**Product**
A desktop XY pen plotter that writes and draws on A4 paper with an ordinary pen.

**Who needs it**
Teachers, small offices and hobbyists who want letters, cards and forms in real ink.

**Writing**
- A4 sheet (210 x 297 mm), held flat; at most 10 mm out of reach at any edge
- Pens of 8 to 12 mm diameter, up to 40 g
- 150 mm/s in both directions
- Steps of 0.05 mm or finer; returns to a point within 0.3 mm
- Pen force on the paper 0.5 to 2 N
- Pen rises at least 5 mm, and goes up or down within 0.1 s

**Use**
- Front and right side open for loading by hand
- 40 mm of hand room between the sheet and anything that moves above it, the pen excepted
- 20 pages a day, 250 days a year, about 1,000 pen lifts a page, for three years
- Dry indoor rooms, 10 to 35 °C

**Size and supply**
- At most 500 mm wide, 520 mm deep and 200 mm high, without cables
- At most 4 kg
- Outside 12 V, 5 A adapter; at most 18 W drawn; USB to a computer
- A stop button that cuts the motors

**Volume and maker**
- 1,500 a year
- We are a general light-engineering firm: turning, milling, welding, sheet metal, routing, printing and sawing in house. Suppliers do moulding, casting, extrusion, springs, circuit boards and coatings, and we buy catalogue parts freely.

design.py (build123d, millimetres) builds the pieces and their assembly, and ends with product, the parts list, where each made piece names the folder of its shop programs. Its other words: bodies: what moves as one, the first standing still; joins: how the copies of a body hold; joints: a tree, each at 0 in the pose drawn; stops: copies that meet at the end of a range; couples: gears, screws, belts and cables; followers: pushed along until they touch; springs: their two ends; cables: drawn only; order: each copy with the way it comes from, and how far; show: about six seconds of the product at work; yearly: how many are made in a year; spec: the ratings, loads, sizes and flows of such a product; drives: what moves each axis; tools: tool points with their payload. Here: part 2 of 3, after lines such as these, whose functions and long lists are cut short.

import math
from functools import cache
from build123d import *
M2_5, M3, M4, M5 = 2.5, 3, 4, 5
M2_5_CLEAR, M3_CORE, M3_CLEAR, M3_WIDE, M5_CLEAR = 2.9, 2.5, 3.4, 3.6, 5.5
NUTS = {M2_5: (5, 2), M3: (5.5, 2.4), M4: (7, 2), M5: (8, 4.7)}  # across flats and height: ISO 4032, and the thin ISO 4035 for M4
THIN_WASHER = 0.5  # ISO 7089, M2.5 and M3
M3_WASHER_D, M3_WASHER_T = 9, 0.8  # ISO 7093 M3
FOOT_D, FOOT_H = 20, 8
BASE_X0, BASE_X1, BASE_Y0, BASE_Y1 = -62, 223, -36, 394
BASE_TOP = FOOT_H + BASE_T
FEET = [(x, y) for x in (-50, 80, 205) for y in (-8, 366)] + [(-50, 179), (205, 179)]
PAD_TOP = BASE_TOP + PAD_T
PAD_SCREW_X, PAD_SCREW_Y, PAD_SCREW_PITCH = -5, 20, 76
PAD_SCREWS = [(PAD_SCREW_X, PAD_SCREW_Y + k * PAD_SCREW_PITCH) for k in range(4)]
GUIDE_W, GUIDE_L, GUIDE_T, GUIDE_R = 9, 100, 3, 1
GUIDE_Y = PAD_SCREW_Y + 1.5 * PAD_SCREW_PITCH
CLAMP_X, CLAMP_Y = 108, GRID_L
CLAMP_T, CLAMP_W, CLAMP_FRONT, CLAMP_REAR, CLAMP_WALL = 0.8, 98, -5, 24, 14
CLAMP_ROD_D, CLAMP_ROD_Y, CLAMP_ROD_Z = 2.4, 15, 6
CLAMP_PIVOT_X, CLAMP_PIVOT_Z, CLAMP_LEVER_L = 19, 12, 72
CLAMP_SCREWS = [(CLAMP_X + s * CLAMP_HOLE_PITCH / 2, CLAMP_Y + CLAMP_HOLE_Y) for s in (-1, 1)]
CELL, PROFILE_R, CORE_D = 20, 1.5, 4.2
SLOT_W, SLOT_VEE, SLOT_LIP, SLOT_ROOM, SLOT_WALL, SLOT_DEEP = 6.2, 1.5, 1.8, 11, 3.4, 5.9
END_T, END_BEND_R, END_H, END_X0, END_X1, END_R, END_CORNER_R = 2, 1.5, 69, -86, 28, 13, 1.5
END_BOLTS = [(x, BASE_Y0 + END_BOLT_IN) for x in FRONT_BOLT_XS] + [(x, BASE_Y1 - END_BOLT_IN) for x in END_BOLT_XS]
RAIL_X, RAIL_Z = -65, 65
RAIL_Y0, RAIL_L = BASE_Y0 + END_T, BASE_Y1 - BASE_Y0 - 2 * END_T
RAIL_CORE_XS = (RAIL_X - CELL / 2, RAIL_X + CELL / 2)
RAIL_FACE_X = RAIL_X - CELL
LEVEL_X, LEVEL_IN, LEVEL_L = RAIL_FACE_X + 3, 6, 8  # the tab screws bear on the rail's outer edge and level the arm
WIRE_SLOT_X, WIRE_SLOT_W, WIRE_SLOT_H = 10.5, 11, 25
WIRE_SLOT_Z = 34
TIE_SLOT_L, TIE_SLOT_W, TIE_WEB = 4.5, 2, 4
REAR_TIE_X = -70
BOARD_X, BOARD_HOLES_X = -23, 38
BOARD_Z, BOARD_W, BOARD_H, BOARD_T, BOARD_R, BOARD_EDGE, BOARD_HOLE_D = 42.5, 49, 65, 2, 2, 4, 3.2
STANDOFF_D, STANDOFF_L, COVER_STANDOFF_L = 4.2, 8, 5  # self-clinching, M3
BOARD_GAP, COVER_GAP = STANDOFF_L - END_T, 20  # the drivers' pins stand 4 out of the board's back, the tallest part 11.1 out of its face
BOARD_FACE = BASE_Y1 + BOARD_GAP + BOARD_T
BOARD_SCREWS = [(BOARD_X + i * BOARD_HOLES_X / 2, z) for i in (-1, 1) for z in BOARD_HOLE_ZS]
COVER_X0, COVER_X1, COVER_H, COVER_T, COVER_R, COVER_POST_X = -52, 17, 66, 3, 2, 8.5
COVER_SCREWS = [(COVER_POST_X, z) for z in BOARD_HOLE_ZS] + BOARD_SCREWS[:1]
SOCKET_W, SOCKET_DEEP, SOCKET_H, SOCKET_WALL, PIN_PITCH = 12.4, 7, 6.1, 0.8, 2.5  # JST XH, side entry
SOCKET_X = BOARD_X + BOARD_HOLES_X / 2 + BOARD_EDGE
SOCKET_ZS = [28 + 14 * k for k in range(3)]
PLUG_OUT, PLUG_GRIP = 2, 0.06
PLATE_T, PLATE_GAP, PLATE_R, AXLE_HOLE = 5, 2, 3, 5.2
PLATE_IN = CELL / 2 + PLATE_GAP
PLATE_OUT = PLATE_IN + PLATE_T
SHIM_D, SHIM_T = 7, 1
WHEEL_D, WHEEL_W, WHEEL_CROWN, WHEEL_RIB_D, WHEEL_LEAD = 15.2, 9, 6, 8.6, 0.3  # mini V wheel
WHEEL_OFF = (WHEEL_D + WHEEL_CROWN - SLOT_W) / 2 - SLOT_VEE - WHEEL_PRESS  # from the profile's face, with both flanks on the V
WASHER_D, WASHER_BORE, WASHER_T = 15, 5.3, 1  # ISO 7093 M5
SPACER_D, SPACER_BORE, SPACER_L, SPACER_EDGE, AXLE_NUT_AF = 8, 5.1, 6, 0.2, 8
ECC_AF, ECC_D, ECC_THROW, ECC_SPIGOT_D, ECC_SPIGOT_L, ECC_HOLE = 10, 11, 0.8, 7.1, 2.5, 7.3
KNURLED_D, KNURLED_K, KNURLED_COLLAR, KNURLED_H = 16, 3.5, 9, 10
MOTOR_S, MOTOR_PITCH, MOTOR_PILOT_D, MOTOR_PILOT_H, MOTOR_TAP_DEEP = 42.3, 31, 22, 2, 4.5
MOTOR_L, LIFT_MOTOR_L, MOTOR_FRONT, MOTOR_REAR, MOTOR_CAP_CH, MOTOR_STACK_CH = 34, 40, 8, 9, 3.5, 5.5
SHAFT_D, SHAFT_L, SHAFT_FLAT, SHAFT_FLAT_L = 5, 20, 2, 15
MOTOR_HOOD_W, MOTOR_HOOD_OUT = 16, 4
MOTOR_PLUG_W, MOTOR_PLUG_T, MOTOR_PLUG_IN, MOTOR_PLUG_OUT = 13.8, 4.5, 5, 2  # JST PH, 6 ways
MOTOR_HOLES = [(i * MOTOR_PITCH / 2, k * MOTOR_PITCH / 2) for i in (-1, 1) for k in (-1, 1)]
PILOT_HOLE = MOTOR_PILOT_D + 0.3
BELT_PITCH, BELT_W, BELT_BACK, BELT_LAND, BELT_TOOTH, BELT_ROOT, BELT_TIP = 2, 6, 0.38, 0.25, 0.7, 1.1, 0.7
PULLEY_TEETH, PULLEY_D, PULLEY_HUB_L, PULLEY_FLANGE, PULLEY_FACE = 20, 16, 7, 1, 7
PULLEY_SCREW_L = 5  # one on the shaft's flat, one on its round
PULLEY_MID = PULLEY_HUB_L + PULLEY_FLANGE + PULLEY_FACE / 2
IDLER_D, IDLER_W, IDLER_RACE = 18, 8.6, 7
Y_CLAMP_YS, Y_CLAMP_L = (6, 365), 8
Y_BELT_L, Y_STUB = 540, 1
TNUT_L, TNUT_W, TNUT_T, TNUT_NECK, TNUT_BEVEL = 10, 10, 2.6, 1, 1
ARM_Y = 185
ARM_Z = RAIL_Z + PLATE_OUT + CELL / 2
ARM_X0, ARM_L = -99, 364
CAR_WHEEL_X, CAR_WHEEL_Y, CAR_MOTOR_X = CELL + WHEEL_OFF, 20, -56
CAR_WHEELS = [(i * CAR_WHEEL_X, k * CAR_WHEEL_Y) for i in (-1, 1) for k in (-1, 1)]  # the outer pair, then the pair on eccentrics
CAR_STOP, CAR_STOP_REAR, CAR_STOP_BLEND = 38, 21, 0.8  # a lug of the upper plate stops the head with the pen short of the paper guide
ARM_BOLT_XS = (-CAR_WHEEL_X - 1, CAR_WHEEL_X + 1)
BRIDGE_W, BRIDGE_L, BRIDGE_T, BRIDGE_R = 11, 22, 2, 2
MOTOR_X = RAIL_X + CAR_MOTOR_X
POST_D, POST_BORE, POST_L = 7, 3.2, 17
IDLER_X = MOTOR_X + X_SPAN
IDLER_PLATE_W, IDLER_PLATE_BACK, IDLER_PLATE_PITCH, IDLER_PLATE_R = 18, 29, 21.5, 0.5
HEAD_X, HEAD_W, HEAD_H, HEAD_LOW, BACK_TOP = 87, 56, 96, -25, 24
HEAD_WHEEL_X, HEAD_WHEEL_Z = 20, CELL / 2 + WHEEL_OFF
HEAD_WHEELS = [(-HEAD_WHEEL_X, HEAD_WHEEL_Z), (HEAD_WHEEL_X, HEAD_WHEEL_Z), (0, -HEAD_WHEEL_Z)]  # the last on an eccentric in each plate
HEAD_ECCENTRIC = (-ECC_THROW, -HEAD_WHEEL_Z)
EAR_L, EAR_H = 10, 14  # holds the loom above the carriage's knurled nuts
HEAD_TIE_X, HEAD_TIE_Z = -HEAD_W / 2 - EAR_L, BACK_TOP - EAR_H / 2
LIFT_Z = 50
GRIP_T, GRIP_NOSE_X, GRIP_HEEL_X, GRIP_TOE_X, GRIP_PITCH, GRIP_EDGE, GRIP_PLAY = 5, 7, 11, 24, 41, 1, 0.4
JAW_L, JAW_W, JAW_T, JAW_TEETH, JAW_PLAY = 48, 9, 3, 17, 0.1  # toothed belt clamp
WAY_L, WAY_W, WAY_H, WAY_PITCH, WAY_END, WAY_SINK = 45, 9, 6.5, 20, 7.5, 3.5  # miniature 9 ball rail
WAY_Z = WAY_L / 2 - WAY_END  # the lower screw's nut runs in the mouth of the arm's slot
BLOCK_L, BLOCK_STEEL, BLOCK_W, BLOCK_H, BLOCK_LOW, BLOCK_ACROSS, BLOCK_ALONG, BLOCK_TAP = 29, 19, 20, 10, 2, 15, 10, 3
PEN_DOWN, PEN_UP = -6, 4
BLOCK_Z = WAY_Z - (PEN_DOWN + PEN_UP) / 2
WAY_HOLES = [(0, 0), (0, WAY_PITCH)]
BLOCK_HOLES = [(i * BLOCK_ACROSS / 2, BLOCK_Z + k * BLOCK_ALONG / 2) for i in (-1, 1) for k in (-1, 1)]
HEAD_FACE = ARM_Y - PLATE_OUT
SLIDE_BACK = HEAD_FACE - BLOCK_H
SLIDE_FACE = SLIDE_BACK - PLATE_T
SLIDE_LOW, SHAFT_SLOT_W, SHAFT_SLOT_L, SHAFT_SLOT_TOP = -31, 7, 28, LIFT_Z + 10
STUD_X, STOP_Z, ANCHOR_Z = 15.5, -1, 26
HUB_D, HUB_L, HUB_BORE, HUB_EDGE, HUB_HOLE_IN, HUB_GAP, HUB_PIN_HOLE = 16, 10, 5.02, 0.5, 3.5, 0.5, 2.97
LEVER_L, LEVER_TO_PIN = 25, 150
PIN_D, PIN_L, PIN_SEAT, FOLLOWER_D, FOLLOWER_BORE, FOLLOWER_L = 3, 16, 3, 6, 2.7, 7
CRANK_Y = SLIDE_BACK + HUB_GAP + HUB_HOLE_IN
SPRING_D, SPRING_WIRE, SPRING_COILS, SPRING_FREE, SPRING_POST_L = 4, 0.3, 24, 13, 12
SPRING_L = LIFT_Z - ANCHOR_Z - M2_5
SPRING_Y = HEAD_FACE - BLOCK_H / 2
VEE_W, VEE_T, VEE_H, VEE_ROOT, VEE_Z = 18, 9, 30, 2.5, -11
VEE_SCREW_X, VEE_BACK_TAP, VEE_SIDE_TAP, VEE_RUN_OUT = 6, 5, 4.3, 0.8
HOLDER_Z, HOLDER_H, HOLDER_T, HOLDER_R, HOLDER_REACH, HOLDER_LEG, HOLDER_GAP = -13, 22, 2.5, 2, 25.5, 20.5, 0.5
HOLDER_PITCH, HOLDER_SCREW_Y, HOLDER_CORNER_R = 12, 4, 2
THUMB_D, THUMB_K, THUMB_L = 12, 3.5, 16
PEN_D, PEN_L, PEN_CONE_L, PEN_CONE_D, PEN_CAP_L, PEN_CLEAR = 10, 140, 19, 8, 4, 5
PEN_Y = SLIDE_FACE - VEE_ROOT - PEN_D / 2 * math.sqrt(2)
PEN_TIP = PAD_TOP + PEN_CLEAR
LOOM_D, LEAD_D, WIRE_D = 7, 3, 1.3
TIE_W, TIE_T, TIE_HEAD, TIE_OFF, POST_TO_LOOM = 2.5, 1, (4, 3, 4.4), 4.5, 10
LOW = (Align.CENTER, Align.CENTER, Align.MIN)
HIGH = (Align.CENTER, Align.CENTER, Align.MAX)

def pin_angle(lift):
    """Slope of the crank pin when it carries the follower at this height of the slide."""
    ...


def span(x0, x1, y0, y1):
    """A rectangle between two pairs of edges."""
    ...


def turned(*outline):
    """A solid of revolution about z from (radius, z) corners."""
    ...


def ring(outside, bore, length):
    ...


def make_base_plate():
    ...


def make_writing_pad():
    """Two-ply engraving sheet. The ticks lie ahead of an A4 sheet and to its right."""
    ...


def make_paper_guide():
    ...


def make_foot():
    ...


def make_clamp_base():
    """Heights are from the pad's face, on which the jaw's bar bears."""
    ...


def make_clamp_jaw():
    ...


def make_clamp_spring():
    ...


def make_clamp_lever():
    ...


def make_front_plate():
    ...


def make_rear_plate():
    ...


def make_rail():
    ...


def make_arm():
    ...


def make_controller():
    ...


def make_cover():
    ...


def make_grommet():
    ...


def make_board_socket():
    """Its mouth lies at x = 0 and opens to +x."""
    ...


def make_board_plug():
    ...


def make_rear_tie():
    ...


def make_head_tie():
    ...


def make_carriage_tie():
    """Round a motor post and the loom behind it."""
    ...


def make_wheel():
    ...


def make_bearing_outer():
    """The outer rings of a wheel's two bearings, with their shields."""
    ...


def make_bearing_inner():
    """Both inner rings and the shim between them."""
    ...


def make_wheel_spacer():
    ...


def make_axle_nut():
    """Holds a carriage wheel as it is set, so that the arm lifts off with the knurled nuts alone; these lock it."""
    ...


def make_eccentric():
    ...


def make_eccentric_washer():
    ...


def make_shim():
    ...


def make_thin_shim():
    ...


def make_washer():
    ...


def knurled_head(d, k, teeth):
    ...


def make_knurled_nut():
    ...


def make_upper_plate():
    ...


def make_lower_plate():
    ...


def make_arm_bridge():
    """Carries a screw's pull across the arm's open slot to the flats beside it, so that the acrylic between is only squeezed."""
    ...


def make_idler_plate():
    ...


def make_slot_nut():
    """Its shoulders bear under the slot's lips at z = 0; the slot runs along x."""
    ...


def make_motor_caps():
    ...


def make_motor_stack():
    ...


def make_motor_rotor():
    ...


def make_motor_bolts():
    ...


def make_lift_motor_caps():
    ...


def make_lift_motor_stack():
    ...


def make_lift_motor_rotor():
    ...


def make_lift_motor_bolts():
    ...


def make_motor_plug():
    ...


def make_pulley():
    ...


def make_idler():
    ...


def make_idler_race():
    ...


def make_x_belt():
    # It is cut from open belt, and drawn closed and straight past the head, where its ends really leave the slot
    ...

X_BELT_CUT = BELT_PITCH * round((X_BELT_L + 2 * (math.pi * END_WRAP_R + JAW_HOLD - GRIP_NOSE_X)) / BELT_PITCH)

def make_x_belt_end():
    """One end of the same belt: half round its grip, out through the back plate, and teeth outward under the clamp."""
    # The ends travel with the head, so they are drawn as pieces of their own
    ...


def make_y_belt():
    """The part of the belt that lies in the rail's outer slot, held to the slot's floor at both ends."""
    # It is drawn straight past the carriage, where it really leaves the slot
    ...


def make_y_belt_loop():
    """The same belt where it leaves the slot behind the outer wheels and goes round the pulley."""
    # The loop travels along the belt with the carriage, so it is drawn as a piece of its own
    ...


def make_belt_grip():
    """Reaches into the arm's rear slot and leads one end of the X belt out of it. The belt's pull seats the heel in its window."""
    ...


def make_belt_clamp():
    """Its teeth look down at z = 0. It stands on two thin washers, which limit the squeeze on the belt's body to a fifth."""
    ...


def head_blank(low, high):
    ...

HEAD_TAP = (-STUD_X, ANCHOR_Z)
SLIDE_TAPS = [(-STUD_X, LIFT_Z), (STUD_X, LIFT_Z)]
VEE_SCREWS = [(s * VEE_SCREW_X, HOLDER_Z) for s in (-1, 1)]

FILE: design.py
def head_outline():
    with BuildSketch() as s:
        add(head_blank(HEAD_LOW, HEAD_LOW + HEAD_H))
        with Locations((0, LIFT_Z)):
            Circle(PILOT_HOLE / 2, mode=Mode.SUBTRACT)
            with Locations(*MOTOR_HOLES):
                Circle(M3_WIDE / 2, mode=Mode.SUBTRACT)
        with Locations(*HEAD_WHEELS[:2]):
            Circle(AXLE_HOLE / 2, mode=Mode.SUBTRACT)
        with Locations(HEAD_ECCENTRIC):
            Circle(ECC_HOLE / 2, mode=Mode.SUBTRACT)
        with Locations(*WAY_HOLES):
            Circle(M3_WIDE / 2, mode=Mode.SUBTRACT)
        with Locations((-STUD_X, STOP_Z + (PEN_DOWN + PEN_UP) / 2)):  # its ends stop the slide
            SlotOverall(PEN_UP - PEN_DOWN + M3, M3_WIDE, rotation=90, mode=Mode.SUBTRACT)
    return s.sketch


def make_head_plate():
    with BuildPart() as p:
        extrude(head_outline(), PLATE_T)
        with Locations(HEAD_TAP):
            Hole(M2_5 / 2)
    return p.part


def back_outline():
    with BuildSketch() as s:
        add(span(-HEAD_W / 2, HEAD_W / 2, HEAD_LOW, BACK_TOP))
        add(span(HEAD_TIE_X, -HEAD_W / 2, BACK_TOP - EAR_H, BACK_TOP))
        fillet(s.vertices(), PLATE_R)
        with Locations(*HEAD_WHEELS[:2]):
            Circle(AXLE_HOLE / 2, mode=Mode.SUBTRACT)
        with Locations(HEAD_ECCENTRIC):
            Circle(ECC_HOLE / 2, mode=Mode.SUBTRACT)
        RectangleRounded(2 * GRIP_HEEL_X, GRIP_T + GRIP_PLAY, GRIP_PLAY / 2, mode=Mode.SUBTRACT)  # window for the grips, higher where the belt passes
        RectangleRounded(2 * (GRIP_NOSE_X + GRIP_PLAY), BELT_W + 2 * GRIP_PLAY, GRIP_PLAY, mode=Mode.SUBTRACT)
        with GridLocations(GRIP_PITCH, 0, 2, 1):
            Circle(M3_WIDE / 2, mode=Mode.SUBTRACT)
        with Locations((HEAD_TIE_X + TIE_WEB + TIE_SLOT_L / 2, HEAD_TIE_Z)):
            RectangleRounded(TIE_SLOT_L, TIE_SLOT_L, TIE_T, mode=Mode.SUBTRACT)
    return s.sketch


def make_back_plate():
    with BuildPart() as p:
        extrude(back_outline(), PLATE_T)
    return p.part


def slide_outline():
    with BuildSketch() as s:
        add(head_blank(SLIDE_LOW, SLIDE_LOW + HEAD_H))
        with Locations((0, SHAFT_SLOT_TOP - SHAFT_SLOT_L / 2)):
            SlotOverall(SHAFT_SLOT_L, SHAFT_SLOT_W, rotation=90, mode=Mode.SUBTRACT)
        with Locations(*BLOCK_HOLES, *VEE_SCREWS, (-STUD_X, STOP_Z)):
            Circle(M3_WIDE / 2, mode=Mode.SUBTRACT)
    return s.sketch


def make_slide_plate():
    with BuildPart() as p:
        extrude(slide_outline(), PLATE_T)
        with Locations(*SLIDE_TAPS):
            Hole(M2_5 / 2)
    return p.part


def way_section(play):
    w, waist, h = WAY_W / 2 + play, WAY_W / 2 - 0.8 + play, WAY_H
    side = [(w, 0), (w, 0.45 * h), (waist, 0.58 * h), (waist, 0.68 * h), (w, 0.8 * h), (w, h + play)]
    with BuildSketch() as s:
        Polygon(*side, *[(-u, v) for u, v in side[::-1]], align=None)
    return s.sketch


def make_ball_rail():
    with BuildPart() as p:
        with BuildSketch(Plane.XZ):
            add(way_section(0))
        extrude(amount=WAY_L / 2, both=True)
        with Locations(*[(x, z - WAY_Z, WAY_H) for x, z in WAY_HOLES]):
            CounterBoreHole(1.75, 3, WAY_SINK)
    return p.part


def make_ball_block():
    with BuildPart() as p:
        with Locations((0, 0, BLOCK_LOW)):
            Box(BLOCK_W, BLOCK_STEEL, BLOCK_H - BLOCK_LOW, align=LOW)
            Box(BLOCK_W - 0.6, BLOCK_L, BLOCK_H - BLOCK_LOW - 0.4, align=LOW)
        with BuildSketch(Plane.XZ):
            add(way_section(0.05))
        extrude(amount=BLOCK_L, both=True, mode=Mode.SUBTRACT)
        with Locations((0, 0, BLOCK_H)), GridLocations(BLOCK_ACROSS, BLOCK_ALONG, 2, 2):
            Hole(M3 / 2, BLOCK_TAP)
    return p.part


def make_crank_hub():
    """The lever screw's hole looks to +x."""
    with BuildPart() as p:
        Cylinder(HUB_D / 2, HUB_L, align=HIGH)
        chamfer(p.edges().filter_by(GeomType.CIRCLE), HUB_EDGE)
        Hole(HUB_BORE / 2)
        chamfer(p.edges().filter_by(GeomType.CIRCLE).sort_by(SortBy.RADIUS)[:2], HUB_EDGE)
        for turn, d in ((0, M3), (-LEVER_TO_PIN, HUB_PIN_HOLE)):
            with Locations(Location((0, 0, -HUB_HOLE_IN), (0, 0, turn))):
                Cylinder(d / 2, HUB_D, rotation=(0, 90, 0), align=LOW, mode=Mode.SUBTRACT)
    return p.part


def make_crank_pin():
    with BuildPart() as p:
        Cylinder(PIN_D / 2, PIN_L, align=LOW)
        chamfer(p.edges().filter_by(GeomType.CIRCLE), 0.3)
    return p.part


def make_pen_spring():
    return ring(SPRING_D, SPRING_D - 2 * SPRING_WIRE, SPRING_L)


VEE_SIDE_YS = [HOLDER_Z - VEE_Z + s * HOLDER_PITCH / 2 for s in (-1, 1)]


def make_v_block():
    with BuildPart() as p:
        Box(VEE_W, VEE_H, VEE_T, align=LOW)
        with BuildSketch(Plane.XZ):
            Polygon((0, VEE_ROOT), (VEE_T - VEE_ROOT, VEE_T), (VEE_ROOT - VEE_T, VEE_T), align=None)
        extrude(amount=VEE_H, both=True, mode=Mode.SUBTRACT)
        back = [Location((x, z - VEE_Z, 0), (180, 0, 0)) for x, z in VEE_SCREWS]
        side = [Location((VEE_W / 2, y, HOLDER_SCREW_Y), (0, 90, 0)) for y in VEE_SIDE_YS]
        for places, deep in ((back, VEE_BACK_TAP), (side, VEE_SIDE_TAP)):
            with Locations(*places):
                CounterBoreHole(M3_CORE / 2, M3 / 2, deep, deep + VEE_RUN_OUT)
    return p.part


def make_pen_bracket():
    """Drawn about the V block's back: the side leg runs along z, the front leg carries the thumb screw."""
    x0, x1, z1 = VEE_W / 2, VEE_W / 2 + HOLDER_T, HOLDER_REACH
    with BuildPart() as p:
        with BuildSketch(Plane.XZ) as s:
            Polygon((x0, HOLDER_GAP), (x1, HOLDER_GAP), (x1, z1), (x1 - HOLDER_LEG, z1), (x1 - HOLDER_LEG, z1 - HOLDER_T), (x0, z1 - HOLDER_T), align=None)
            fillet(s.vertices().sort_by_distance((x1, z1, 0))[0], HOLDER_R + HOLDER_T)
            fillet(s.vertices().sort_by_distance((x0, z1 - HOLDER_T, 0))[0], HOLDER_R)
        extrude(amount=HOLDER_H / 2, both=True)
        fillet(p.edges().filter_by(Axis.Z).group_by(Axis.X)[0] + p.edges().filter_by(Axis.X).group_by(Axis.Z)[0], HOLDER_CORNER_R)
        with Locations((0, 0, z1)):
            Hole(M3 / 2, HOLDER_T)
        with Locations(*[Location((x1, s * HOLDER_PITCH / 2, HOLDER_SCREW_Y), (0, 90, 0)) for s in (-1, 1)]):
            Hole(M3_CLEAR / 2, HOLDER_T)
    return p.part


def make_thumb_screw():
    with BuildPart() as p:
        add(knurled_head(THUMB_D, THUMB_K, 30))
        add(shank(M3, THUMB_L))
    return p.part


def make_pen_point():
    return turned((0, 0), (0.4, 0), (0.6, 3), (1.2, 3.5), (3, 11), (PEN_CONE_D / 2, PEN_CONE_L), (0, PEN_CONE_L))


def make_pen_barrel():
    r, top = PEN_D / 2, PEN_L - PEN_CAP_L
    return turned((0, PEN_CONE_L), (PEN_CONE_D / 2 + 0.3, PEN_CONE_L), (r, PEN_CONE_L + 6), (r, top), (0, top))


def make_pen_cap():
    with BuildPart() as p:
        with Locations((0, 0, PEN_L)):
            Cylinder(PEN_D / 2 - 0.2, PEN_CAP_L, align=HIGH)
        fillet(p.edges().group_by(Axis.Z)[-1], 1)
        with Locations((0, 0, PEN_L)):
            Hole(0.6, PEN_CAP_L / 2)
    return p.part


# ---------------------------------------------------------------- standard fasteners

BUTTON_HEADS = {M2_5: (4.7, 1.4, 1.5), M3: (5.7, 1.65, 2), M5: (9.5, 2.75, 3)}  # ISO 7380: head, height, key
PAN_HEADS = {M3: (5.6, 2.4), M4: (8, 3.1), M5: (9.5, 3.7)}  # ISO 7045: head, height


def shank(d, length):
    return turned((0, 0), (0, -length), (0.38 * d, -length), (d / 2, 0.12 * d - length), (d / 2, 0))


def key_socket(top, key, deep):
    with BuildPart() as p:
        with BuildSketch(Plane.XY.offset(top)):
            RegularPolygon(key / 2, 6, major_radius=False)
        extrude(amount=-deep)
    return p.part


def dome(d, k, rim, flat):
    with BuildPart() as p:
        with BuildSketch(Plane.XZ):
            with BuildLine():
                Polyline((flat, k), (0, k), (0, 0), (d / 2, 0), (d / 2, rim))
                RadiusArc((d / 2, rim), (flat, k), -0.6 * d)
            make_face()
        revolve(axis=Axis.Z)
    return p.part


def pan_head(d, k):
    with BuildPart() as p:
        add(dome(d, k, 0.45 * k, 0.28 * d))
        with Locations((0, 0, k)), PolarLocations(0, 2, angular_range=180):
            Box(0.52 * d, 0.12 * d, 0.6 * k, align=HIGH, mode=Mode.SUBTRACT)
    return p.part


@cache
def button_screw(d, length):
    head, k, key = BUTTON_HEADS[d]
    with BuildPart() as p:
        add(dome(head, k, 0.15 * k, 0.22 * head))
        add(shank(d, length))
        add(key_socket(k, key, 0.65 * k), mode=Mode.SUBTRACT)
    return p.part


@cache
def pan_screw(d, length):
    with BuildPart() as p:
        add(pan_head(*PAN_HEADS[d]))
        add(shank(d, length))
    return p.part


@cache
def cap_screw(length):
    with BuildPart() as p:
        Cylinder(2.75, M3, align=LOW)
        chamfer(p.edges().group_by(Axis.Z)[-1], 0.25)
        add(shank(M3, length))
        add(key_socket(M3, 2.5, 1.6), mode=Mode.SUBTRACT)
    return p.part


@cache
def sunk_screw(length):
    with BuildPart() as p:
        Cone(M3 / 2, 3.36, 1.86, align=HIGH)
        add(shank(M3, length))
        add(key_socket(0, 2, 1.2), mode=Mode.SUBTRACT)
    return p.part


@cache
def set_screw(d, length):
    with BuildPart() as p:
        add(shank(d, length))
        add(key_socket(0, d / 2, 0.6 * d), mode=Mode.SUBTRACT)
    return p.part


@cache
def nut(d, insert=0):
    flats, high = NUTS[d]
    with BuildPart() as p:
        with BuildSketch():
            RegularPolygon(flats / 2, 6, major_radius=False)
        extrude(amount=high)
        add(turned((0, 0), (flats / 2, 0), (0.6 * flats, 0.07 * flats), (0.6 * flats, high - 0.07 * flats), (flats / 2, high), (0, high)), mode=Mode.INTERSECT)
        if insert:
            with Locations((0, 0, high)):
                Cone(3.75, 3.2, insert, align=LOW)
        Hole(d / 2)
    return p.part


# ---------------------------------------------------------------- places

UP, DOWN, FRONT, BACK, LEFT, RIGHT = (0, 0, 0), (180, 0, 0), (90, 0, 0), (-90, 0, 0), (0, -90, 0), (0, 90, 0)


def at(x, y, z, way=UP, turn=0):
    """A place with the piece's z along that way, turned about it."""
    return Location((x, y, z), way) * Rotation(0, 0, turn)


def on_carriage(x, y, z, way=UP, turn=0):
    return at(RAIL_X + x, ARM_Y + y, z, way, turn)


def on_head(x, z, y, way=FRONT, turn=0):
    return at(HEAD_X + x, y, ARM_Z + z, way, turn)


AXLES = [on_carriage(x, y, RAIL_Z) for x, y in CAR_WHEELS] + [on_head(x, z, ARM_Y) for x, z in HEAD_WHEELS]


def on_axle(k, side, height, turn=0):
    """A place that looks at wheel k, this high above the inner face of a plate: side -1 is the lower or back plate, 1 the upper or head plate."""
    return AXLES[k] * at(0, 0, side * (PLATE_IN - height), DOWN if side > 0 else UP, turn)


SEATS = [(k, side) for side in (-1, 1) for k in range(len(AXLES))]
ECCENTRIC_SEATS = {(2, -1): -90, (3, -1): 90, (6, -1): 0, (6, 1): 0}  # with the way each bore is thrown
NUT_SEATS = [(k, 1) for k in range(len(CAR_WHEELS))]
SPACER_SEATS = [seat for seat in SEATS if seat not in ECCENTRIC_SEATS and seat not in NUT_SEATS]
ECCENTRICS = [on_axle(*seat, 0, turn) * Pos(-ECC_THROW, 0, 0) for seat, turn in ECCENTRIC_SEATS.items()]
Y_MOTOR = on_carriage(CAR_MOTOR_X, 0, RAIL_Z - PLATE_OUT)
X_MOTOR = on_carriage(CAR_MOTOR_X, 0, RAIL_Z + PLATE_OUT + POST_L, DOWN, 180)
LIFT_MOTOR = on_head(0, LIFT_Z, ARM_Y - PLATE_IN, FRONT, 180)
PULLEYS = [on_carriage(CAR_MOTOR_X, 0, z - PULLEY_MID) for z in (RAIL_Z, ARM_Z)]
PULLEY_SCREWS = [Rotation(0, 0, turn) * at(tip + PULLEY_SCREW_L, 0, PULLEY_HUB_L / 2, RIGHT) for turn, tip in ((0, SHAFT_FLAT), (90, SHAFT_D / 2))]
PLUGS = [m * Pos(0, MOTOR_S / 2 + MOTOR_HOOD_OUT, MOTOR_REAR / 2 - length) for m, length in ((Y_MOTOR, MOTOR_L), (X_MOTOR, MOTOR_L), (LIFT_MOTOR, LIFT_MOTOR_L))]
LEVER_ANGLE = pin_angle(0) + LEVER_TO_PIN
LEVER = on_head(0, LIFT_Z, CRANK_Y, FRONT, LEVER_ANGLE) * Rotation(RIGHT)
CRANK_PIN = on_head(0, LIFT_Z, CRANK_Y, FRONT, pin_angle(0)) * Rotation(RIGHT)
SOCKETS = [at(SOCKET_X, BOARD_FACE, z, BACK) for z in SOCKET_ZS]
CLAMP = at(CLAMP_X, CLAMP_Y, PAD_TOP)
LEVELLERS = [(LEVEL_X, y) for y in (BASE_Y0 + LEVEL_IN, BASE_Y1 - LEVEL_IN)]
GRIP_XS = (-GRIP_PITCH / 2, GRIP_PITCH / 2)
GRIPS = [on_head(0, 0, ARM_Y, (0, turn, 0)) for turn in (180, 0)]
JAW_Y = ARM_Y + PLATE_OUT + THIN_WASHER
IDLER_TOP = ARM_Z + CELL / 2
TENSION_X = IDLER_X - IDLER_PLATE_PITCH
Y_CLAMP_TIP = RAIL_FACE_X + SLOT_DEEP - BELT_BACK - BELT_LAND - BELT_TOOTH
COVER_IN = BASE_Y1 + COVER_GAP
REAR_TIE = at(REAR_TIE_X, BASE_Y1 - END_T / 2, BASE_TOP + END_BEND_R + END_T, RIGHT, 180)
CARRIAGE_TIE = on_carriage(CAR_MOTOR_X - MOTOR_PITCH / 2, MOTOR_PITCH / 2, ARM_Z)
HEAD_TIE = on_head(HEAD_TIE_X, HEAD_TIE_Z, ARM_Y + PLATE_IN + PLATE_T / 2, UP)

if __name__ == "__main__":
    foot, wheel, spacer, eccentric, shim = make_foot(), make_wheel(), make_wheel_spacer(), make_eccentric(), make_shim()
    thin_shim, eccentric_washer, bridge, grip, belt_end = make_thin_shim(), make_eccentric_washer(), make_arm_bridge(), make_belt_grip(), make_x_belt_end()
    inner, outer, knurled_nut, slot_nut = make_bearing_inner(), make_bearing_outer(), make_knurled_nut(), make_slot_nut()
    caps, stack, rotor, bolts, plug = make_motor_caps(), make_motor_stack(), make_motor_rotor(), make_motor_bolts(), make_motor_plug()
    pulley, socket, board_plug = make_pulley(), make_board_socket(), make_board_plug()
    washer, axle_nut, post, standoff = make_washer(), make_axle_nut(), ring(POST_D, POST_BORE, POST_L), ring(STANDOFF_D, M3, STANDOFF_L)
    assembly = Compound(children=[
        at(0, 0, FOOT_H) * make_base_plate(),  # Base plate-1
        *[at(x, y, FOOT_H) * foot for x, y in FEET],  # Foot
        at(0, 0, BASE_TOP) * make_writing_pad(),  # Writing pad-1
        at(PAD_SCREW_X, GUIDE_Y, PAD_TOP) * make_paper_guide(),  # Paper guide-1
        *[at(x, y, PAD_TOP + GUIDE_T) * sunk_screw(10) for x, y in PAD_SCREWS[1:3]],  # Sunk screw M3x10
        *[at(x, y, PAD_TOP) * button_screw(M3, 6) for x, y in PAD_SCREWS[::3]],  # Screw M3x6
        CLAMP * make_clamp_base(),  # Clamp base-1
        CLAMP * make_clamp_jaw(),  # Clamp jaw-1
        CLAMP * make_clamp_spring(),  # Clamp spring-1
        CLAMP * make_clamp_lever(),  # Clamp lever-1
        *[at(x, y, BASE_TOP + CLAMP_T) * button_screw(M3, 8) for x, y in CLAMP_SCREWS],  # Screw M3x8
        *[at(x, y, FOOT_H, DOWN) * nut(M3) for x, y in PAD_SCREWS + CLAMP_SCREWS],  # Nut M3
        at(0, BASE_Y0, BASE_TOP) * make_front_plate(),  # Front plate-1
        at(0, BASE_Y1, BASE_TOP) * make_rear_plate(),  # Rear plate-1
        *[at(x, y, BASE_TOP + END_T) * pan_screw(M5, 10) for x, y in END_BOLTS],  # Screw M5x10
        *[at(x, y, FOOT_H, DOWN) * nut(M5) for x, y in END_BOLTS],  # Nut M5
        at(RAIL_X, RAIL_Y0, RAIL_Z) * make_rail(),  # Rail-1
        *[at(x, y, RAIL_Z, way) * pan_screw(M5, 12) for y, way in ((BASE_Y0, FRONT), (BASE_Y1, BACK)) for x in RAIL_CORE_XS],  # Screw M5x12
        *[at(x, y, RAIL_Z + CELL / 2 + LEVEL_L) * pan_screw(M4, LEVEL_L) for x, y in LEVELLERS],  # Levelling screw
        *[at(x, y, BASE_TOP + END_H, UP, 90) * nut(M4) for x, y in LEVELLERS],  # Thin nut M4
        at(RAIL_X, 0, RAIL_Z) * make_y_belt(),  # Y belt-1
        *[at(RAIL_FACE_X + SLOT_LIP, y, RAIL_Z, LEFT, 90) * slot_nut for y in Y_CLAMP_YS],  # Slot nut
        *[at(Y_CLAMP_TIP - Y_CLAMP_L, y, RAIL_Z, LEFT) * set_screw(M5, Y_CLAMP_L) for y in Y_CLAMP_YS],  # Belt screw
        at(BOARD_X, BASE_Y1 + BOARD_GAP, BOARD_Z, BACK, 180) * make_controller(),  # Controller-1
        *[place * socket for place in SOCKETS],  # Board socket
        *[place * board_plug for place in SOCKETS],  # Board plug
        *[at(x, BASE_Y1 - END_T, z, BACK) * standoff for x, z in BOARD_SCREWS],  # Standoff
        *[at(x, BASE_Y1 - END_T, z, BACK) * ring(STANDOFF_D, M3, COVER_STANDOFF_L) for x, z in COVER_SCREWS[:2]],  # Cover standoff
        *[at(x, BOARD_FACE, z, BACK) * button_screw(M3, 6) for x, z in BOARD_SCREWS[1:]],  # Screw M3x6
        at(COVER_SCREWS[2][0], BOARD_FACE, COVER_SCREWS[2][1], BACK) * ring(6, POST_BORE, COVER_IN - BOARD_FACE),  # Cover spacer-1
        *[at(x, COVER_IN - POST_L, z, BACK) * post for x, z in COVER_SCREWS[:2]],  # Nylon post
        at(0, COVER_IN + COVER_T, 0, FRONT) * make_cover(),  # Cover-1
        *[at(x, COVER_IN + COVER_T, z, BACK) * button_screw(M3, 25) for x, z in COVER_SCREWS],  # Screw M3x25
        at(WIRE_SLOT_X, BASE_Y1 - END_T / 2, WIRE_SLOT_Z, BACK, 90) * make_grommet(),  # Grommet-1
        REAR_TIE * make_rear_tie(),  # Rear tie-1
        on_carriage(0, 0, RAIL_Z - PLATE_OUT) * make_lower_plate(),  # Lower plate-1
        on_carriage(0, 0, RAIL_Z + PLATE_IN) * make_upper_plate(),  # Upper plate-1
        *[axle * wheel for axle in AXLES],  # Wheel
        *[axle * outer for axle in AXLES],  # Bearing outer
        *[axle * inner for axle in AXLES],  # Bearing inner
        *[on_axle(*seat, WASHER_T + SPACER_L) * thin_shim for seat in SEATS],  # Thin shim
        *[on_axle(*seat, WASHER_T, 90) * axle_nut for seat in NUT_SEATS],  # Axle nut
        *[on_axle(*seat, WASHER_T) * spacer for seat in SPACER_SEATS],  # Wheel spacer
        *[place * Pos(0, 0, WASHER_T) * eccentric for place in ECCENTRICS],  # Eccentric
        *[place * eccentric_washer for place in ECCENTRICS],  # Eccentric washer
        *[on_axle(*seat, -PLATE_T - WASHER_T) * washer for seat in SEATS if seat not in NUT_SEATS],  # Large washer
        *[on_axle(*seat, 0) * washer for seat in SPACER_SEATS + NUT_SEATS],  # Large washer
        *[axle * at(0, 0, -PLATE_OUT - WASHER_T, DOWN) * button_screw(M5, 45) for axle in AXLES[:4]],  # Carriage axle
        *[axle * Pos(0, 0, PLATE_OUT) * knurled_nut for axle in AXLES[:4]],  # Knurled nut
        *[motor * caps for motor in (Y_MOTOR, X_MOTOR)],  # Motor caps
        *[motor * stack for motor in (Y_MOTOR, X_MOTOR)],  # Motor stack
        *[motor * bolts for motor in (Y_MOTOR, X_MOTOR)],  # Motor bolts
        *[motor * rotor for motor in (Y_MOTOR, X_MOTOR * Rotation(0, 0, 180))],  # Motor rotor
        *[place * plug for place in PLUGS],  # Motor plug
        *[place * pulley for place in PULLEYS],  # Pulley
        *[place * seat * set_screw(M3, PULLEY_SCREW_L) for place in PULLEYS for seat in PULLEY_SCREWS],  # Pulley screw

        *[Y_MOTOR * Pos(x, y, PLATE_T) * button_screw(M3, 8) for x, y in MOTOR_HOLES],  # Screw M3x8
        *[X_MOTOR * Pos(x, y, 0) * post for x, y in MOTOR_HOLES],  # Nylon post
        *[X_MOTOR * Pos(x, y, POST_L + PLATE_T) * button_screw(M3, 25) for x, y in MOTOR_HOLES],  # Screw M3x25
        on_carriage(0, 0, RAIL_Z) * make_y_belt_loop(),  # Y belt loop-1
        CARRIAGE_TIE * make_carriage_tie(),  # Carriage tie-1
        at(ARM_X0, ARM_Y, ARM_Z) * make_arm(),  # Arm-1
        *[on_carriage(x, 0, ARM_Z - CELL / 2 + SLOT_LIP, DOWN) * slot_nut for x in ARM_BOLT_XS],  # Slot nut
        *[on_carriage(x, 0, RAIL_Z + PLATE_IN, DOWN) * bridge for x in ARM_BOLT_XS],  # Arm bridge
        *[on_carriage(x, 0, RAIL_Z + PLATE_IN - BRIDGE_T, DOWN) * pan_screw(M5, 12) for x in ARM_BOLT_XS],  # Screw M5x12
        at(MOTOR_X, ARM_Y, ARM_Z) * make_x_belt(),  # X belt-1
        at(IDLER_X, ARM_Y, IDLER_TOP) * make_idler_plate(),  # Idler plate-1
        at(TENSION_X, ARM_Y, IDLER_TOP - SLOT_LIP) * slot_nut,  # Slot nut
        at(TENSION_X, ARM_Y, IDLER_TOP + PLATE_T) * pan_screw(M5, 10),  # Screw M5x10
        at(IDLER_X, ARM_Y, IDLER_TOP + PLATE_T) * pan_screw(M5, 25),  # Idler axle-1
        *[at(IDLER_X, ARM_Y, z, DOWN) * nut(M5) for z in (IDLER_TOP, ARM_Z - IDLER_W / 2 - SHIM_T)],  # Nut M5
        *[at(IDLER_X, ARM_Y, z) * shim for z in (ARM_Z + IDLER_W / 2, ARM_Z - IDLER_W / 2 - SHIM_T)],  # Shim
        at(IDLER_X, ARM_Y, ARM_Z) * make_idler(),  # Idler-1
        at(IDLER_X, ARM_Y, ARM_Z - IDLER_W / 2) * make_idler_race(),  # Idler race-1
        on_head(0, 0, ARM_Y - PLATE_IN) * make_head_plate(),  # Head plate-1
        on_head(0, 0, ARM_Y + PLATE_OUT) * make_back_plate(),  # Back plate-1
        *[axle * Pos(0, 0, PLATE_OUT + WASHER_T) * button_screw(M5, 45) for axle in AXLES[4:]],  # Head axle
        *[axle * at(0, 0, -PLATE_OUT - WASHER_T, DOWN) * nut(M5, 1.5) for axle in AXLES[4:]],  # Lock nut
        *[place * grip for place in GRIPS],  # Belt grip
        *[place * belt_end for place in GRIPS],  # X belt end
        *[on_head(x, 0, ARM_Y + PLATE_OUT, BACK) * ring(6, 2.7, THIN_WASHER) for x in GRIP_XS],  # Washer M2.5
        on_head(0, 0, JAW_Y, BACK) * make_belt_clamp(),  # Belt clamp-1
        *[on_head(x, 0, JAW_Y + JAW_T, BACK) * button_screw(M2_5, 12) for x in GRIP_XS],  # Grip screw
        HEAD_TIE * make_head_tie(),  # Head tie-1
        LIFT_MOTOR * make_lift_motor_caps(),  # Lift motor caps-1
        LIFT_MOTOR * make_lift_motor_stack(),  # Lift motor stack-1
        LIFT_MOTOR * make_lift_motor_bolts(),  # Lift motor bolts-1
        on_head(0, LIFT_Z, ARM_Y - PLATE_IN, FRONT, LEVER_ANGLE) * make_lift_motor_rotor(),  # Lift motor rotor-1
        *[LIFT_MOTOR * Pos(x, y, PLATE_T) * button_screw(M3, 8) for x, y in MOTOR_HOLES],  # Screw M3x8
        on_head(0, LIFT_Z, SLIDE_BACK + HUB_GAP, FRONT, LEVER_ANGLE) * make_crank_hub(),  # Crank hub-1
        LEVER * Pos(0, 0, SHAFT_FLAT + LEVER_L) * pan_screw(M3, LEVER_L),  # Lever screw-1
        CRANK_PIN * Pos(0, 0, PIN_SEAT) * make_crank_pin(),  # Crank pin-1
        on_head(0, WAY_Z, HEAD_FACE) * make_ball_rail(),  # Ball rail-1
        *[on_head(x, z, HEAD_FACE - WAY_H + WAY_SINK) * cap_screw(12) for x, z in WAY_HOLES],  # Rail screw
        *[on_head(x, z, ARM_Y - PLATE_IN, BACK) * nut(M3) for x, z in WAY_HOLES],  # Nut M3
        on_head(0, BLOCK_Z, HEAD_FACE) * make_ball_block(),  # Ball block-1
        on_head(0, 0, SLIDE_BACK) * make_slide_plate(),  # Slide plate-1
        *[on_head(x, z, SLIDE_FACE) * ring(7, 3.2, THIN_WASHER) for x, z in BLOCK_HOLES],  # Washer M3
        *[on_head(x, z, SLIDE_FACE - THIN_WASHER) * button_screw(M3, 8) for x, z in BLOCK_HOLES],  # Block screw
        on_head(-STUD_X, STOP_Z, SLIDE_FACE) * button_screw(M3, 20),  # Stop screw-1
        on_head(-STUD_X, STOP_Z, SLIDE_BACK, BACK) * nut(M3),  # Nut M3
        on_head(STUD_X, LIFT_Z, SLIDE_BACK, BACK) * ring(FOLLOWER_D, FOLLOWER_BORE, FOLLOWER_L),  # Follower-1
        on_head(STUD_X, LIFT_Z, SLIDE_BACK + FOLLOWER_L, BACK) * button_screw(M2_5, FOLLOWER_L + PLATE_T),  # Follower screw-1
        on_head(-STUD_X, ANCHOR_Z, HEAD_FACE + PLATE_T - SPRING_POST_L) * button_screw(M2_5, SPRING_POST_L),  # Spring post-1
        on_head(-STUD_X, LIFT_Z, SLIDE_FACE + SPRING_POST_L, BACK) * button_screw(M2_5, SPRING_POST_L),  # Spring post-2
        *[place * nut(M2_5) for place in (on_head(-STUD_X, ANCHOR_Z, HEAD_FACE), on_head(-STUD_X, LIFT_Z, SLIDE_BACK, BACK))],  # Nut M2.5
        on_head(-STUD_X, ANCHOR_Z + M2_5 / 2, SPRING_Y, UP) * make_pen_spring(),  # Pen spring-1
        on_head(0, VEE_Z, SLIDE_FACE) * make_v_block(),  # V block-1
        *[on_head(x, z, SLIDE_BACK, BACK) * ring(M3_WASHER_D, 3.2, M3_WASHER_T) for x, z in VEE_SCREWS],  # Large washer M3
        *[on_head(x, z, SLIDE_BACK + M3_WASHER_T, BACK) * button_screw(M3, 10) for x, z in VEE_SCREWS],  # Screw M3x10
        on_head(0, HOLDER_Z, SLIDE_FACE) * make_pen_bracket(),  # Pen bracket-1
        *[on_head(VEE_W / 2 + HOLDER_T, VEE_Z + y, SLIDE_FACE - HOLDER_SCREW_Y, RIGHT) * button_screw(M3, 6) for y in VEE_SIDE_YS],  # Screw M3x6
        on_head(0, HOLDER_Z, PEN_Y - PEN_D / 2 - THUMB_L) * make_thumb_screw(),  # Thumb screw-1
        at(HEAD_X, PEN_Y, PEN_TIP) * make_pen_barrel(),  # Pen barrel-1
        at(HEAD_X, PEN_Y, PEN_TIP) * make_pen_point(),  # Pen point-1
        at(HEAD_X, PEN_Y, PEN_TIP) * make_pen_cap(),  # Pen cap-1
    ])

# ---------------------------------------------------------------- product


def n(name, *numbers):
    """Names of copies."""
    return [f"{name}-{k}" for k in numbers]


def thread(male, d, start, end):
    return {"male": male, "d": d, "pitch": {M3: 0.5, M4: 0.7, M5: 0.8}[d], "from": list(start), "to": list(end)}


def made(folder, material, finish, **more):
    return {"folder": folder, "material": material, "finish": finish, **more}


def bought(name, material, finish, grams, **more):
    return {"bought": name, "material": material, "finish": finish, "grams": grams, **more}


def standard(name, finish="nickel"):
    return {"bought": name, "finish": finish}


def point(place, x=0, y=0, z=0):
    return list((place * Pos(x, y, z)).position)


STEEL, ALLOY, POWDER, GLOSS, ANODISED = "steel DC01", "aluminium 6063-T6", "#242426 paint", "#101012 plastic", "#1e1e20 anodised"
STEPPER = "NEMA 17 stepper motor 42 x 34, D shaft 5 x 20, 0.26 N m, 1.3 A a phase, for a 12 V chopper, with PH socket"
LIFT_STEPPER = "NEMA 17 stepper motor 42 x 40, D shaft 5 x 20, 0.42 N m, 1.5 A a phase, for a 12 V chopper, with PH socket"
PAPER_CLAMP = "lever paper clamp 200 long, sprung, nickel-plated"
V_WHEEL = "mini V wheel 15.2 x 9 for V-slot profile, acetal, with two ball bearings MR105ZZ and their shim, bore 5"
BALL_RAIL = "profile rail and carriage miniature 9, standard, 45 long, 1.86 kN"
PULLEY = "timing pulley GT2, 20 teeth, 6 mm belt, bore 5, tapped 2 x M3"
IDLER = "timing idler pulley GT2, 20 teeth, with ball bearings, bore 5"
X_BELT, Y_BELT = [f"timing belt round-tooth 2 mm, 6 wide, open, cut {length} long" for length in (X_BELT_CUT, Y_BELT_L)]
PEN = "gel pen 0.5, 10 x 140"
TIE = "nylon cable tie 2.5 wide, black, cut to length"
MOTOR_THREADS = [thread(False, M3, (x, y, 0), (x, y, -MOTOR_TAP_DEEP)) for x, y in MOTOR_HOLES]
PULLEY_THREADS = [thread(False, M3, *[(r * x, r * y, PULLEY_HUB_L / 2) for r in (SHAFT_D / 2, PULLEY_D / 2)]) for x, y in ((1, 0), (0, 1))]

pieces = {
    "Base plate": made("base_plate", STEEL, POWDER),
    "Writing pad": made("writing_pad", "ABS", "#1b1b1d plastic", inside="white plastic"),
    "Paper guide": made("paper_guide", "ABS", GLOSS),
    "Front plate": made("front_plate", STEEL, POWDER),
    "Rear plate": made("rear_plate", STEEL, POWDER),
    "Rail": made("rail", ALLOY, ANODISED),
    "Arm": made("arm", ALLOY, ANODISED),
    "Controller": made("controller", "FR4", "black plastic"),
    "Cover": made("cover", "acrylic", GLOSS),
    "Lower plate": made("lower_plate", "acrylic", GLOSS),
    "Upper plate": made("upper_plate", "acrylic", GLOSS),
    "Idler plate": made("idler_plate", "acrylic", GLOSS),
    "Head plate": made("head_plate", "acrylic", GLOSS),
    "Back plate": made("back_plate", "acrylic", GLOSS),
    "Slide plate": made("slide_plate", "acrylic", GLOSS),
    "Arm bridge": made("arm_bridge", STEEL, "zinc steel"),
    "Belt grip": made("belt_grip", "mild steel S235", "zinc steel"),
    "Crank hub": made("crank_hub", "aluminium 6061-T6", "aluminium"),
    "Pen spring": made("pen_spring", "stainless steel 304", "stainless steel"),
    "V block": made("v_block", "aluminium 6061-T6", ANODISED),
    "Pen bracket": made("pen_bracket", "mild steel S235", POWDER),
    "Foot": bought("self-adhesive rubber foot 20 x 8, 6 kg", "rubber", "black rubber", 2.2),
    "Clamp base": bought(PAPER_CLAMP, "steel", "nickel", 31),
    "Clamp jaw": bought(PAPER_CLAMP, "steel", "nickel", 28),
    "Clamp spring": bought(PAPER_CLAMP, "spring steel", "nickel", 2),
    "Clamp lever": bought(PAPER_CLAMP, "steel", "nickel", 7),
    "Motor caps": bought(STEPPER, "die-cast aluminium", "#1c1c1e paint", 55, threads=MOTOR_THREADS),
    "Motor stack": bought(STEPPER, "laminated steel", "#2b2b2d paint", 125),
    "Motor bolts": bought(STEPPER, "steel", "nickel", 1.3),
    "Motor rotor": bought(STEPPER, "steel", "ground steel", 42),
    "Lift motor caps": bought(LIFT_STEPPER, "die-cast aluminium", "#1c1c1e paint", 55, threads=MOTOR_THREADS),
    "Lift motor stack": bought(LIFT_STEPPER, "laminated steel", "#2b2b2d paint", 165),
    "Lift motor bolts": bought(LIFT_STEPPER, "steel", "nickel", 1.3),
    "Lift motor rotor": bought(LIFT_STEPPER, "steel", "ground steel", 56),
    "Motor plug": bought("JST PH plug, 6 ways, 2 A", "PA6", "white plastic", 0.4),
    "Board socket": bought("JST XH socket, 4 ways, side entry, 3 A", "PA6", "white plastic", 0.5),
    "Board plug": bought("JST XH plug, 4 ways, 3 A", "PA6", "white plastic", 0.4),
    "Pulley": bought(PULLEY, "aluminium 6061", "aluminium", 6, threads=PULLEY_THREADS),
    "Idler": bought(IDLER, "aluminium 6061", "aluminium", 3.5),
    "Idler race": bought(IDLER, "bearing steel", "ground steel", 1.2),
    "X belt": bought(X_BELT, "rubber", "black rubber", 6.1, flexible=True),
    "X belt end": bought(X_BELT, "rubber", "black rubber", 0.2, flexible=True),
    "Y belt": bought(Y_BELT, "rubber", "black rubber", 3.3, flexible=True),
    "Y belt loop": bought(Y_BELT, "rubber", "black rubber", 0.7, flexible=True),
    "Belt clamp": bought("toothed clamp plate for 2 mm timing belt, 48 x 9 x 3, two holes", "aluminium 6063", "aluminium", 3),
    "Wheel": bought(V_WHEEL, "acetal (POM)", "#2a2a2c plastic", 1.2),
    "Bearing inner": bought(V_WHEEL, "bearing steel", "ground steel", 1),
    "Bearing outer": bought(V_WHEEL, "bearing steel", "ground steel", 1.6),
    "Wheel spacer": bought("round spacer M5 x 6, plain, outside 8, brass", "brass", "brass", 1.5),
    "Axle nut": bought("hexagon standoff M5 x 6, tapped through, 8 across flats, brass", "brass", "brass", 2, threads=[thread(False, M5, (0, 0, 0), (0, 0, SPACER_L))]),
    "Eccentric": bought("eccentric spacer for V wheels, hexagon 10 x 6, spigot 7.1 x 2.5, bore 5, throw 0.8", "steel", "nickel", 3.5),
    "Eccentric washer": bought("shim ring 8 x 14 x 1, steel, DIN 988", "steel", "blackened steel", 0.81),
    "Shim": bought("shim ring 5 x 7 x 1", "steel", "ground steel", 0.15),
    "Thin shim": bought("shim ring 5 x 7 x 0.5", "steel", "ground steel", 0.07),
    "Large washer M3": bought("large or penny washer ISO7093 M3, 9 x 0.8, zinc steel", "mild steel", "zinc steel", 0.35),
    "Large washer": bought("large or penny washer ISO7093 M5, 15 x 1, black steel", "mild steel", "blackened steel", 1.21),
    "Ball rail": bought(BALL_RAIL, "bearing steel", "ground steel", 17),
    "Ball block": bought(BALL_RAIL, "bearing steel", "ground steel", 16,
                         threads=[thread(False, M3, (x, z - BLOCK_Z, BLOCK_H), (x, z - BLOCK_Z, BLOCK_H - BLOCK_TAP)) for x, z in BLOCK_HOLES]),
    "Slot nut": bought("slide-in T-slot nut for profile 20, slot 6, M5", "mild steel", "zinc steel", 1.8, threads=[thread(False, M5, (0, 0, TNUT_NECK), (0, 0, -TNUT_T))]),
    "Knurled nut": bought("knurled thumb nut M5, with collar, head 16 x 10", "steel", "nickel", 7, threads=[thread(False, M5, (0, 0, 0), (0, 0, KNURLED_H))]),
    "Thumb screw": bought("knurled thumb screw M3 x 16, low, head 12 x 3.5", "steel", "zinc steel", 3.8, threads=[thread(True, M3, (0, 0, 0), (0, 0, -THUMB_L))]),
    "Nylon post": bought("round spacer M3 x 17, bore 3.2, outside 7, nylon", "PA6", "#efecd8 plastic", 0.6),
    "Cover spacer": bought("round spacer M3 x 12, bore 3.2, outside 6, nylon", "PA6", "#efecd8 plastic", 0.28),
    "Follower": bought("round spacer M2.5 x 7, bore 2.7, outside 6, nylon", "PA6", "#efecd8 plastic", 0.18),
    "Grommet": bought("oblong grommet for an 11 x 25 slot in 2 mm sheet", "rubber", "black rubber", 0.7),
    "Rear tie": bought(TIE, "PA6", "black plastic", 0.15),
    "Carriage tie": bought(TIE, "PA6", "black plastic", 0.15),
    "Head tie": bought(TIE, "PA6", "black plastic", 0.15),
    "Pen barrel": bought(PEN, "PP", "#3a3a3e plastic", 8),
    "Pen point": bought(PEN, "stainless steel", "#8c8c8c paint", 2),
    "Pen cap": bought(PEN, "PP", "#b4b4b2 plastic", 0.3),
    "Screw M3x6": standard("ISO7380 M3x6"),
    "Screw M3x8": standard("ISO7380 M3x8"),
    "Screw M3x10": standard("ISO7380 M3x10"),
    "Screw M3x25": standard("ISO7380 M3x25"),
    "Screw M5x10": standard("ISO7045 M5x10"),
    "Screw M5x12": standard("ISO7045 M5x12"),
    "Sunk screw M3x10": standard("ISO10642 M3x10", "blackened steel"),
    "Levelling screw": standard("ISO7045 M4x8"),
    "Belt screw": standard("ISO4026 M5x8", "blackened steel"),
    "Pulley screw": standard("ISO4026 M3x5", "blackened steel"),
    "Carriage axle": standard("ISO7380 M5x45"),
    "Head axle": standard("ISO7380 M5x45"),
    "Idler axle": standard("ISO7045 M5x25"),
    "Stop screw": standard("ISO7380 M3x20"),
    "Spring post": standard("ISO7380 M2.5x12"),
    "Follower screw": standard("ISO7380 M2.5x12"),
    "Block screw": standard("ISO7380 M3x8", "blackened steel"),
    "Rail screw": standard("ISO4762 M3x12", "blackened steel"),
    "Lever screw": standard("ISO7045 M3x25"),
    "Grip screw": standard("ISO7380 M2.5x12"),
    "Crank pin": standard("ISO2338 3x16", "ground steel"),
    "Standoff": standard("STANDOFF M3x8", "zinc steel"),
    "Cover standoff": standard("STANDOFF M3x5", "zinc steel"),
    "Nut M2.5": standard("ISO4032 M2.5"),
    "Nut M3": standard("ISO4032 M3"),
    "Thin nut M4": standard("ISO4035 M4"),
    "Nut M5": standard("ISO4032 M5"),
    "Lock nut": standard("ISO7040 M5"),
    "Washer M2.5": standard("ISO7089 M2.5"),
    "Washer M3": standard("ISO7089 M3", "blackened steel"),
}

WHEELS = [f"wheel {k + 1}" for k in range(len(AXLES))]
bodies = {
    "frame": ["Base plate-1"],
    "carriage": ["Lower plate-1", "Upper plate-1", "Arm-1", "Idler plate-1", "Idler axle-1", "Idler race-1", "X belt-1", "Y belt loop-1", "Carriage tie-1",
                 *n("Bearing inner", 1, 2, 3, 4), *n("Thin shim", 1, 2, 3, 4, 8, 9, 10, 11), *n("Wheel spacer", 1, 2), *n("Axle nut", 1, 2, 3, 4),
                 *n("Eccentric", 1, 2), *n("Eccentric washer", 1, 2), *n("Large washer", 1, 2, 3, 4, 11, 12, 17, 18, 19, 20), *n("Carriage axle", 1, 2, 3, 4),
                 *n("Knurled nut", 1, 2, 3, 4), *n("Motor caps", 1, 2), *n("Motor stack", 1, 2), *n("Motor bolts", 1, 2), *n("Motor plug", 1, 2),
                 *n("Screw M3x8", 3, 4, 5, 6), *n("Nylon post", 3, 4, 5, 6), *n("Screw M3x25", 4, 5, 6, 7), *n("Slot nut", 3, 4, 5), *n("Arm bridge", 1, 2),
                 *n("Screw M5x12", 5, 6), "Screw M5x10-5", *n("Nut M5", 5, 6), *n("Shim", 1, 2)],
    "y rotor": ["Motor rotor-1", "Pulley-1", *n("Pulley screw", 1, 2)],
    "x rotor": ["Motor rotor-2", "Pulley-2", *n("Pulley screw", 3, 4)],
    "idler": ["Idler-1"],
    "head": ["Head plate-1", "Back plate-1", "Belt clamp-1", "Head tie-1", "Lift motor caps-1", "Lift motor stack-1", "Lift motor bolts-1", "Motor plug-3",
             "Ball rail-1", "Spring post-1", "Nut M2.5-1", "Pen spring-1", *n("Bearing inner", 5, 6, 7), *n("Thin shim", 5, 6, 7, 12, 13, 14),
             *n("Wheel spacer", 3, 4, 5, 6), *n("Eccentric", 3, 4), *n("Eccentric washer", 3, 4), *n("Large washer", 5, 6, 7, 8, 9, 10, 13, 14, 15, 16),
             *n("Head axle", 1, 2, 3), *n("Lock nut", 1, 2, 3), *n("Belt grip", 1, 2), *n("X belt end", 1, 2), *n("Grip screw", 1, 2), *n("Washer M2.5", 1, 2),
             *n("Screw M3x8", 7, 8, 9, 10), *n("Rail screw", 1, 2), *n("Nut M3", 7, 8)],
    "crank": ["Lift motor rotor-1", "Crank hub-1", "Lever screw-1", "Crank pin-1"],
    "slide": ["Slide plate-1", "Ball block-1", "Stop screw-1", "Nut M3-9", "Follower-1", "Follower screw-1", "Spring post-2", "Nut M2.5-2", "V block-1",
              "Pen bracket-1", "Thumb screw-1", "Pen barrel-1", "Pen point-1", "Pen cap-1", *n("Block screw", 1, 2, 3, 4), *n("Washer M3", 1, 2, 3, 4),
              *n("Large washer M3", 1, 2), *n("Screw M3x10", 1, 2), *n("Screw M3x6", 6, 7)],
    **{name: [f"Wheel-{k + 1}", f"Bearing outer-{k + 1}"] for k, name in enumerate(WHEELS)},
    "clamp jaw": ["Clamp jaw-1", "Clamp spring-1"],
    "clamp lever": ["Clamp lever-1"],
}

# The outer wheels run against the belt screws; the head runs from the upper plate's lug to the idler plate.
Y_STOP = CAR_WHEEL_Y + M5 / 2 + math.sqrt((WHEEL_D / 2) ** 2 - (Y_CLAMP_TIP - Y_CLAMP_L - RAIL_X + CAR_WHEEL_X) ** 2)
Y_RANGE = [round(Y_CLAMP_YS[0] + Y_STOP - ARM_Y, 1), round(Y_CLAMP_YS[1] - Y_STOP - ARM_Y, 1)]
X_RANGE = [RAIL_X + CAR_STOP + HEAD_W / 2 - HEAD_X,
           round(IDLER_X - IDLER_PLATE_BACK - math.sqrt((WHEEL_D / 2) ** 2 - (WHEEL_OFF - PLATE_T) ** 2) - HEAD_WHEEL_X - HEAD_X, 1)]
CRANK_RANGE = [round(pin_angle(lift) - pin_angle(0), 1) for lift in (PEN_DOWN, PEN_UP)]
WRITE = round(pin_angle(-PEN_CLEAR) - pin_angle(0), 1)
MM_A_DEGREE = PULLEY_TEETH * BELT_PITCH / 360

joints = [
    {"name": "y", "type": "slide", "on": "frame", "moves": "carriage", "at": [RAIL_X, ARM_Y, RAIL_Z], "axis": [0, 1, 0], "range": Y_RANGE},
    {"name": "x", "type": "slide", "on": "carriage", "moves": "head", "at": [HEAD_X, ARM_Y, ARM_Z], "axis": [1, 0, 0], "range": X_RANGE},
    {"name": "lift", "type": "hinge", "on": "head", "moves": "crank", "at": point(LEVER), "axis": [0, -1, 0], "range": CRANK_RANGE},
    {"name": "z", "type": "slide", "on": "head", "moves": "slide", "at": [HEAD_X, SLIDE_BACK, ARM_Z + BLOCK_Z], "axis": [0, 0, 1], "range": [PEN_DOWN, PEN_UP]},
    {"name": "y motor", "type": "hinge", "on": "carriage", "moves": "y rotor", "at": point(PULLEYS[0], z=PULLEY_MID), "axis": [0, 0, 1]},
    {"name": "x motor", "type": "hinge", "on": "carriage", "moves": "x rotor", "at": point(PULLEYS[1], z=PULLEY_MID), "axis": [0, 0, 1]},
    {"name": "idler", "type": "hinge", "on": "carriage", "moves": "idler", "at": [IDLER_X, ARM_Y, ARM_Z], "axis": [0, 0, 1]},
    *[{"name": name, "type": "hinge", "on": "carriage" if k < 4 else "head", "moves": name, "at": point(AXLES[k]), "axis": [0, 0, 1] if k < 4 else [0, 1, 0]}
      for k, name in enumerate(WHEELS)],
    {"name": "clamp jaw", "type": "hinge", "on": "frame", "moves": "clamp jaw", "at": point(CLAMP, 0, CLAMP_ROD_Y, CLAMP_ROD_Z), "axis": [-1, 0, 0],
     "range": [0, 20], "holds_by": ["Clamp jaw-1", "Clamp base-1"]},
    {"name": "clamp lever", "type": "hinge", "on": "frame", "moves": "clamp lever", "at": point(CLAMP, CLAMP_PIVOT_X, CLAMP_REAR - 5, CLAMP_PIVOT_Z), "axis": [0, 1, 0],
     "range": [0, 70], "holds_by": ["Clamp lever-1", "Clamp base-1"]},
]

couples = [
    {"follows": "y motor", "drive": "y", "ratio": -1 / MM_A_DEGREE, "between": ["Pulley-1", "Y belt-1"], "belt": "Y belt loop-1"},
    {"follows": "x motor", "drive": "x", "ratio": -1 / MM_A_DEGREE, "between": ["Pulley-2", "Belt grip-1"], "belt": "X belt-1"},
    {"follows": "idler", "drive": "x motor", "between": ["Idler-1", "Pulley-2"], "belt": "X belt-1"},
    *[{"follows": name, "drive": "y" if k < 4 else "x", "between": [f"Wheel-{k + 1}", "Rail-1" if k < 4 else "Arm-1"], "friction": True} for k, name in enumerate(WHEELS)],
]

# Supply: an outside 12 V, 5 A adapter feeds the jack J1 and a 2 A fuse. The 12 V rail drives the three A4988 modules (set to 0.8 A a phase,
# 1.33 A from the rail at most); a regulator makes 5 V, 40 mA for the processor, the USB bridge and the drivers' logic.
# Driver A1 and socket J3 drive the Y motor, A2 and J4 the X motor, A3 and J5 the lift motor, each through four 26 AWG wires (2 A).
# The stop button SW1 holds the processor in reset; R2 then pulls the drivers' ENABLE high, which cuts all three motors.
# There are no brakes, encoders or limit switches.
LOOM_MOUTH = Vector(-24, BASE_Y1 - END_T - TIE_OFF - 1, BASE_TOP + 10)
REAR_GRIP = point(REAR_TIE, TIE_WEB / 2, END_T / 2 + TIE_OFF)
RISER = point(CARRIAGE_TIE, y=POST_TO_LOOM)
HEAD_GRIP = point(HEAD_TIE, TIE_WEB / 2, PLATE_T / 2 + TIE_OFF)
PLUG_ENDS = [point(place, y=MOTOR_PLUG_OUT) for place in PLUGS]


def riser(z, way=(0, 0, 1)):
    return ["carriage", [*RISER[:2], z], list(way)]


def board_wire(k):
    """From its pin in a plug, through the rear plate's slot, into the spiral wrap."""
    pin_z = SOCKET_ZS[k // 4] + (k % 4 - 1.5) * PIN_PITCH
    packed = Vector(0, (k % 3 - 1) * WIRE_D, (k // 3 - 1.5) * WIRE_D)
    return {"d": WIRE_D, "finish": "#8fc3ea plastic" if k % 2 else "white plastic", "through": [
        ["frame", [SOCKET_X + PLUG_OUT, BOARD_FACE + SOCKET_H / 2, pin_z], [1, 0, 0]],
        ["frame", [WIRE_SLOT_X + 1, BASE_Y1 - END_T / 2, WIRE_SLOT_Z + (k - 5.5) * (WIRE_D + 0.2)], [0, -1, -0.3]],
        ["frame", list(LOOM_MOUTH + packed), [-1, 0, -0.1]]]}
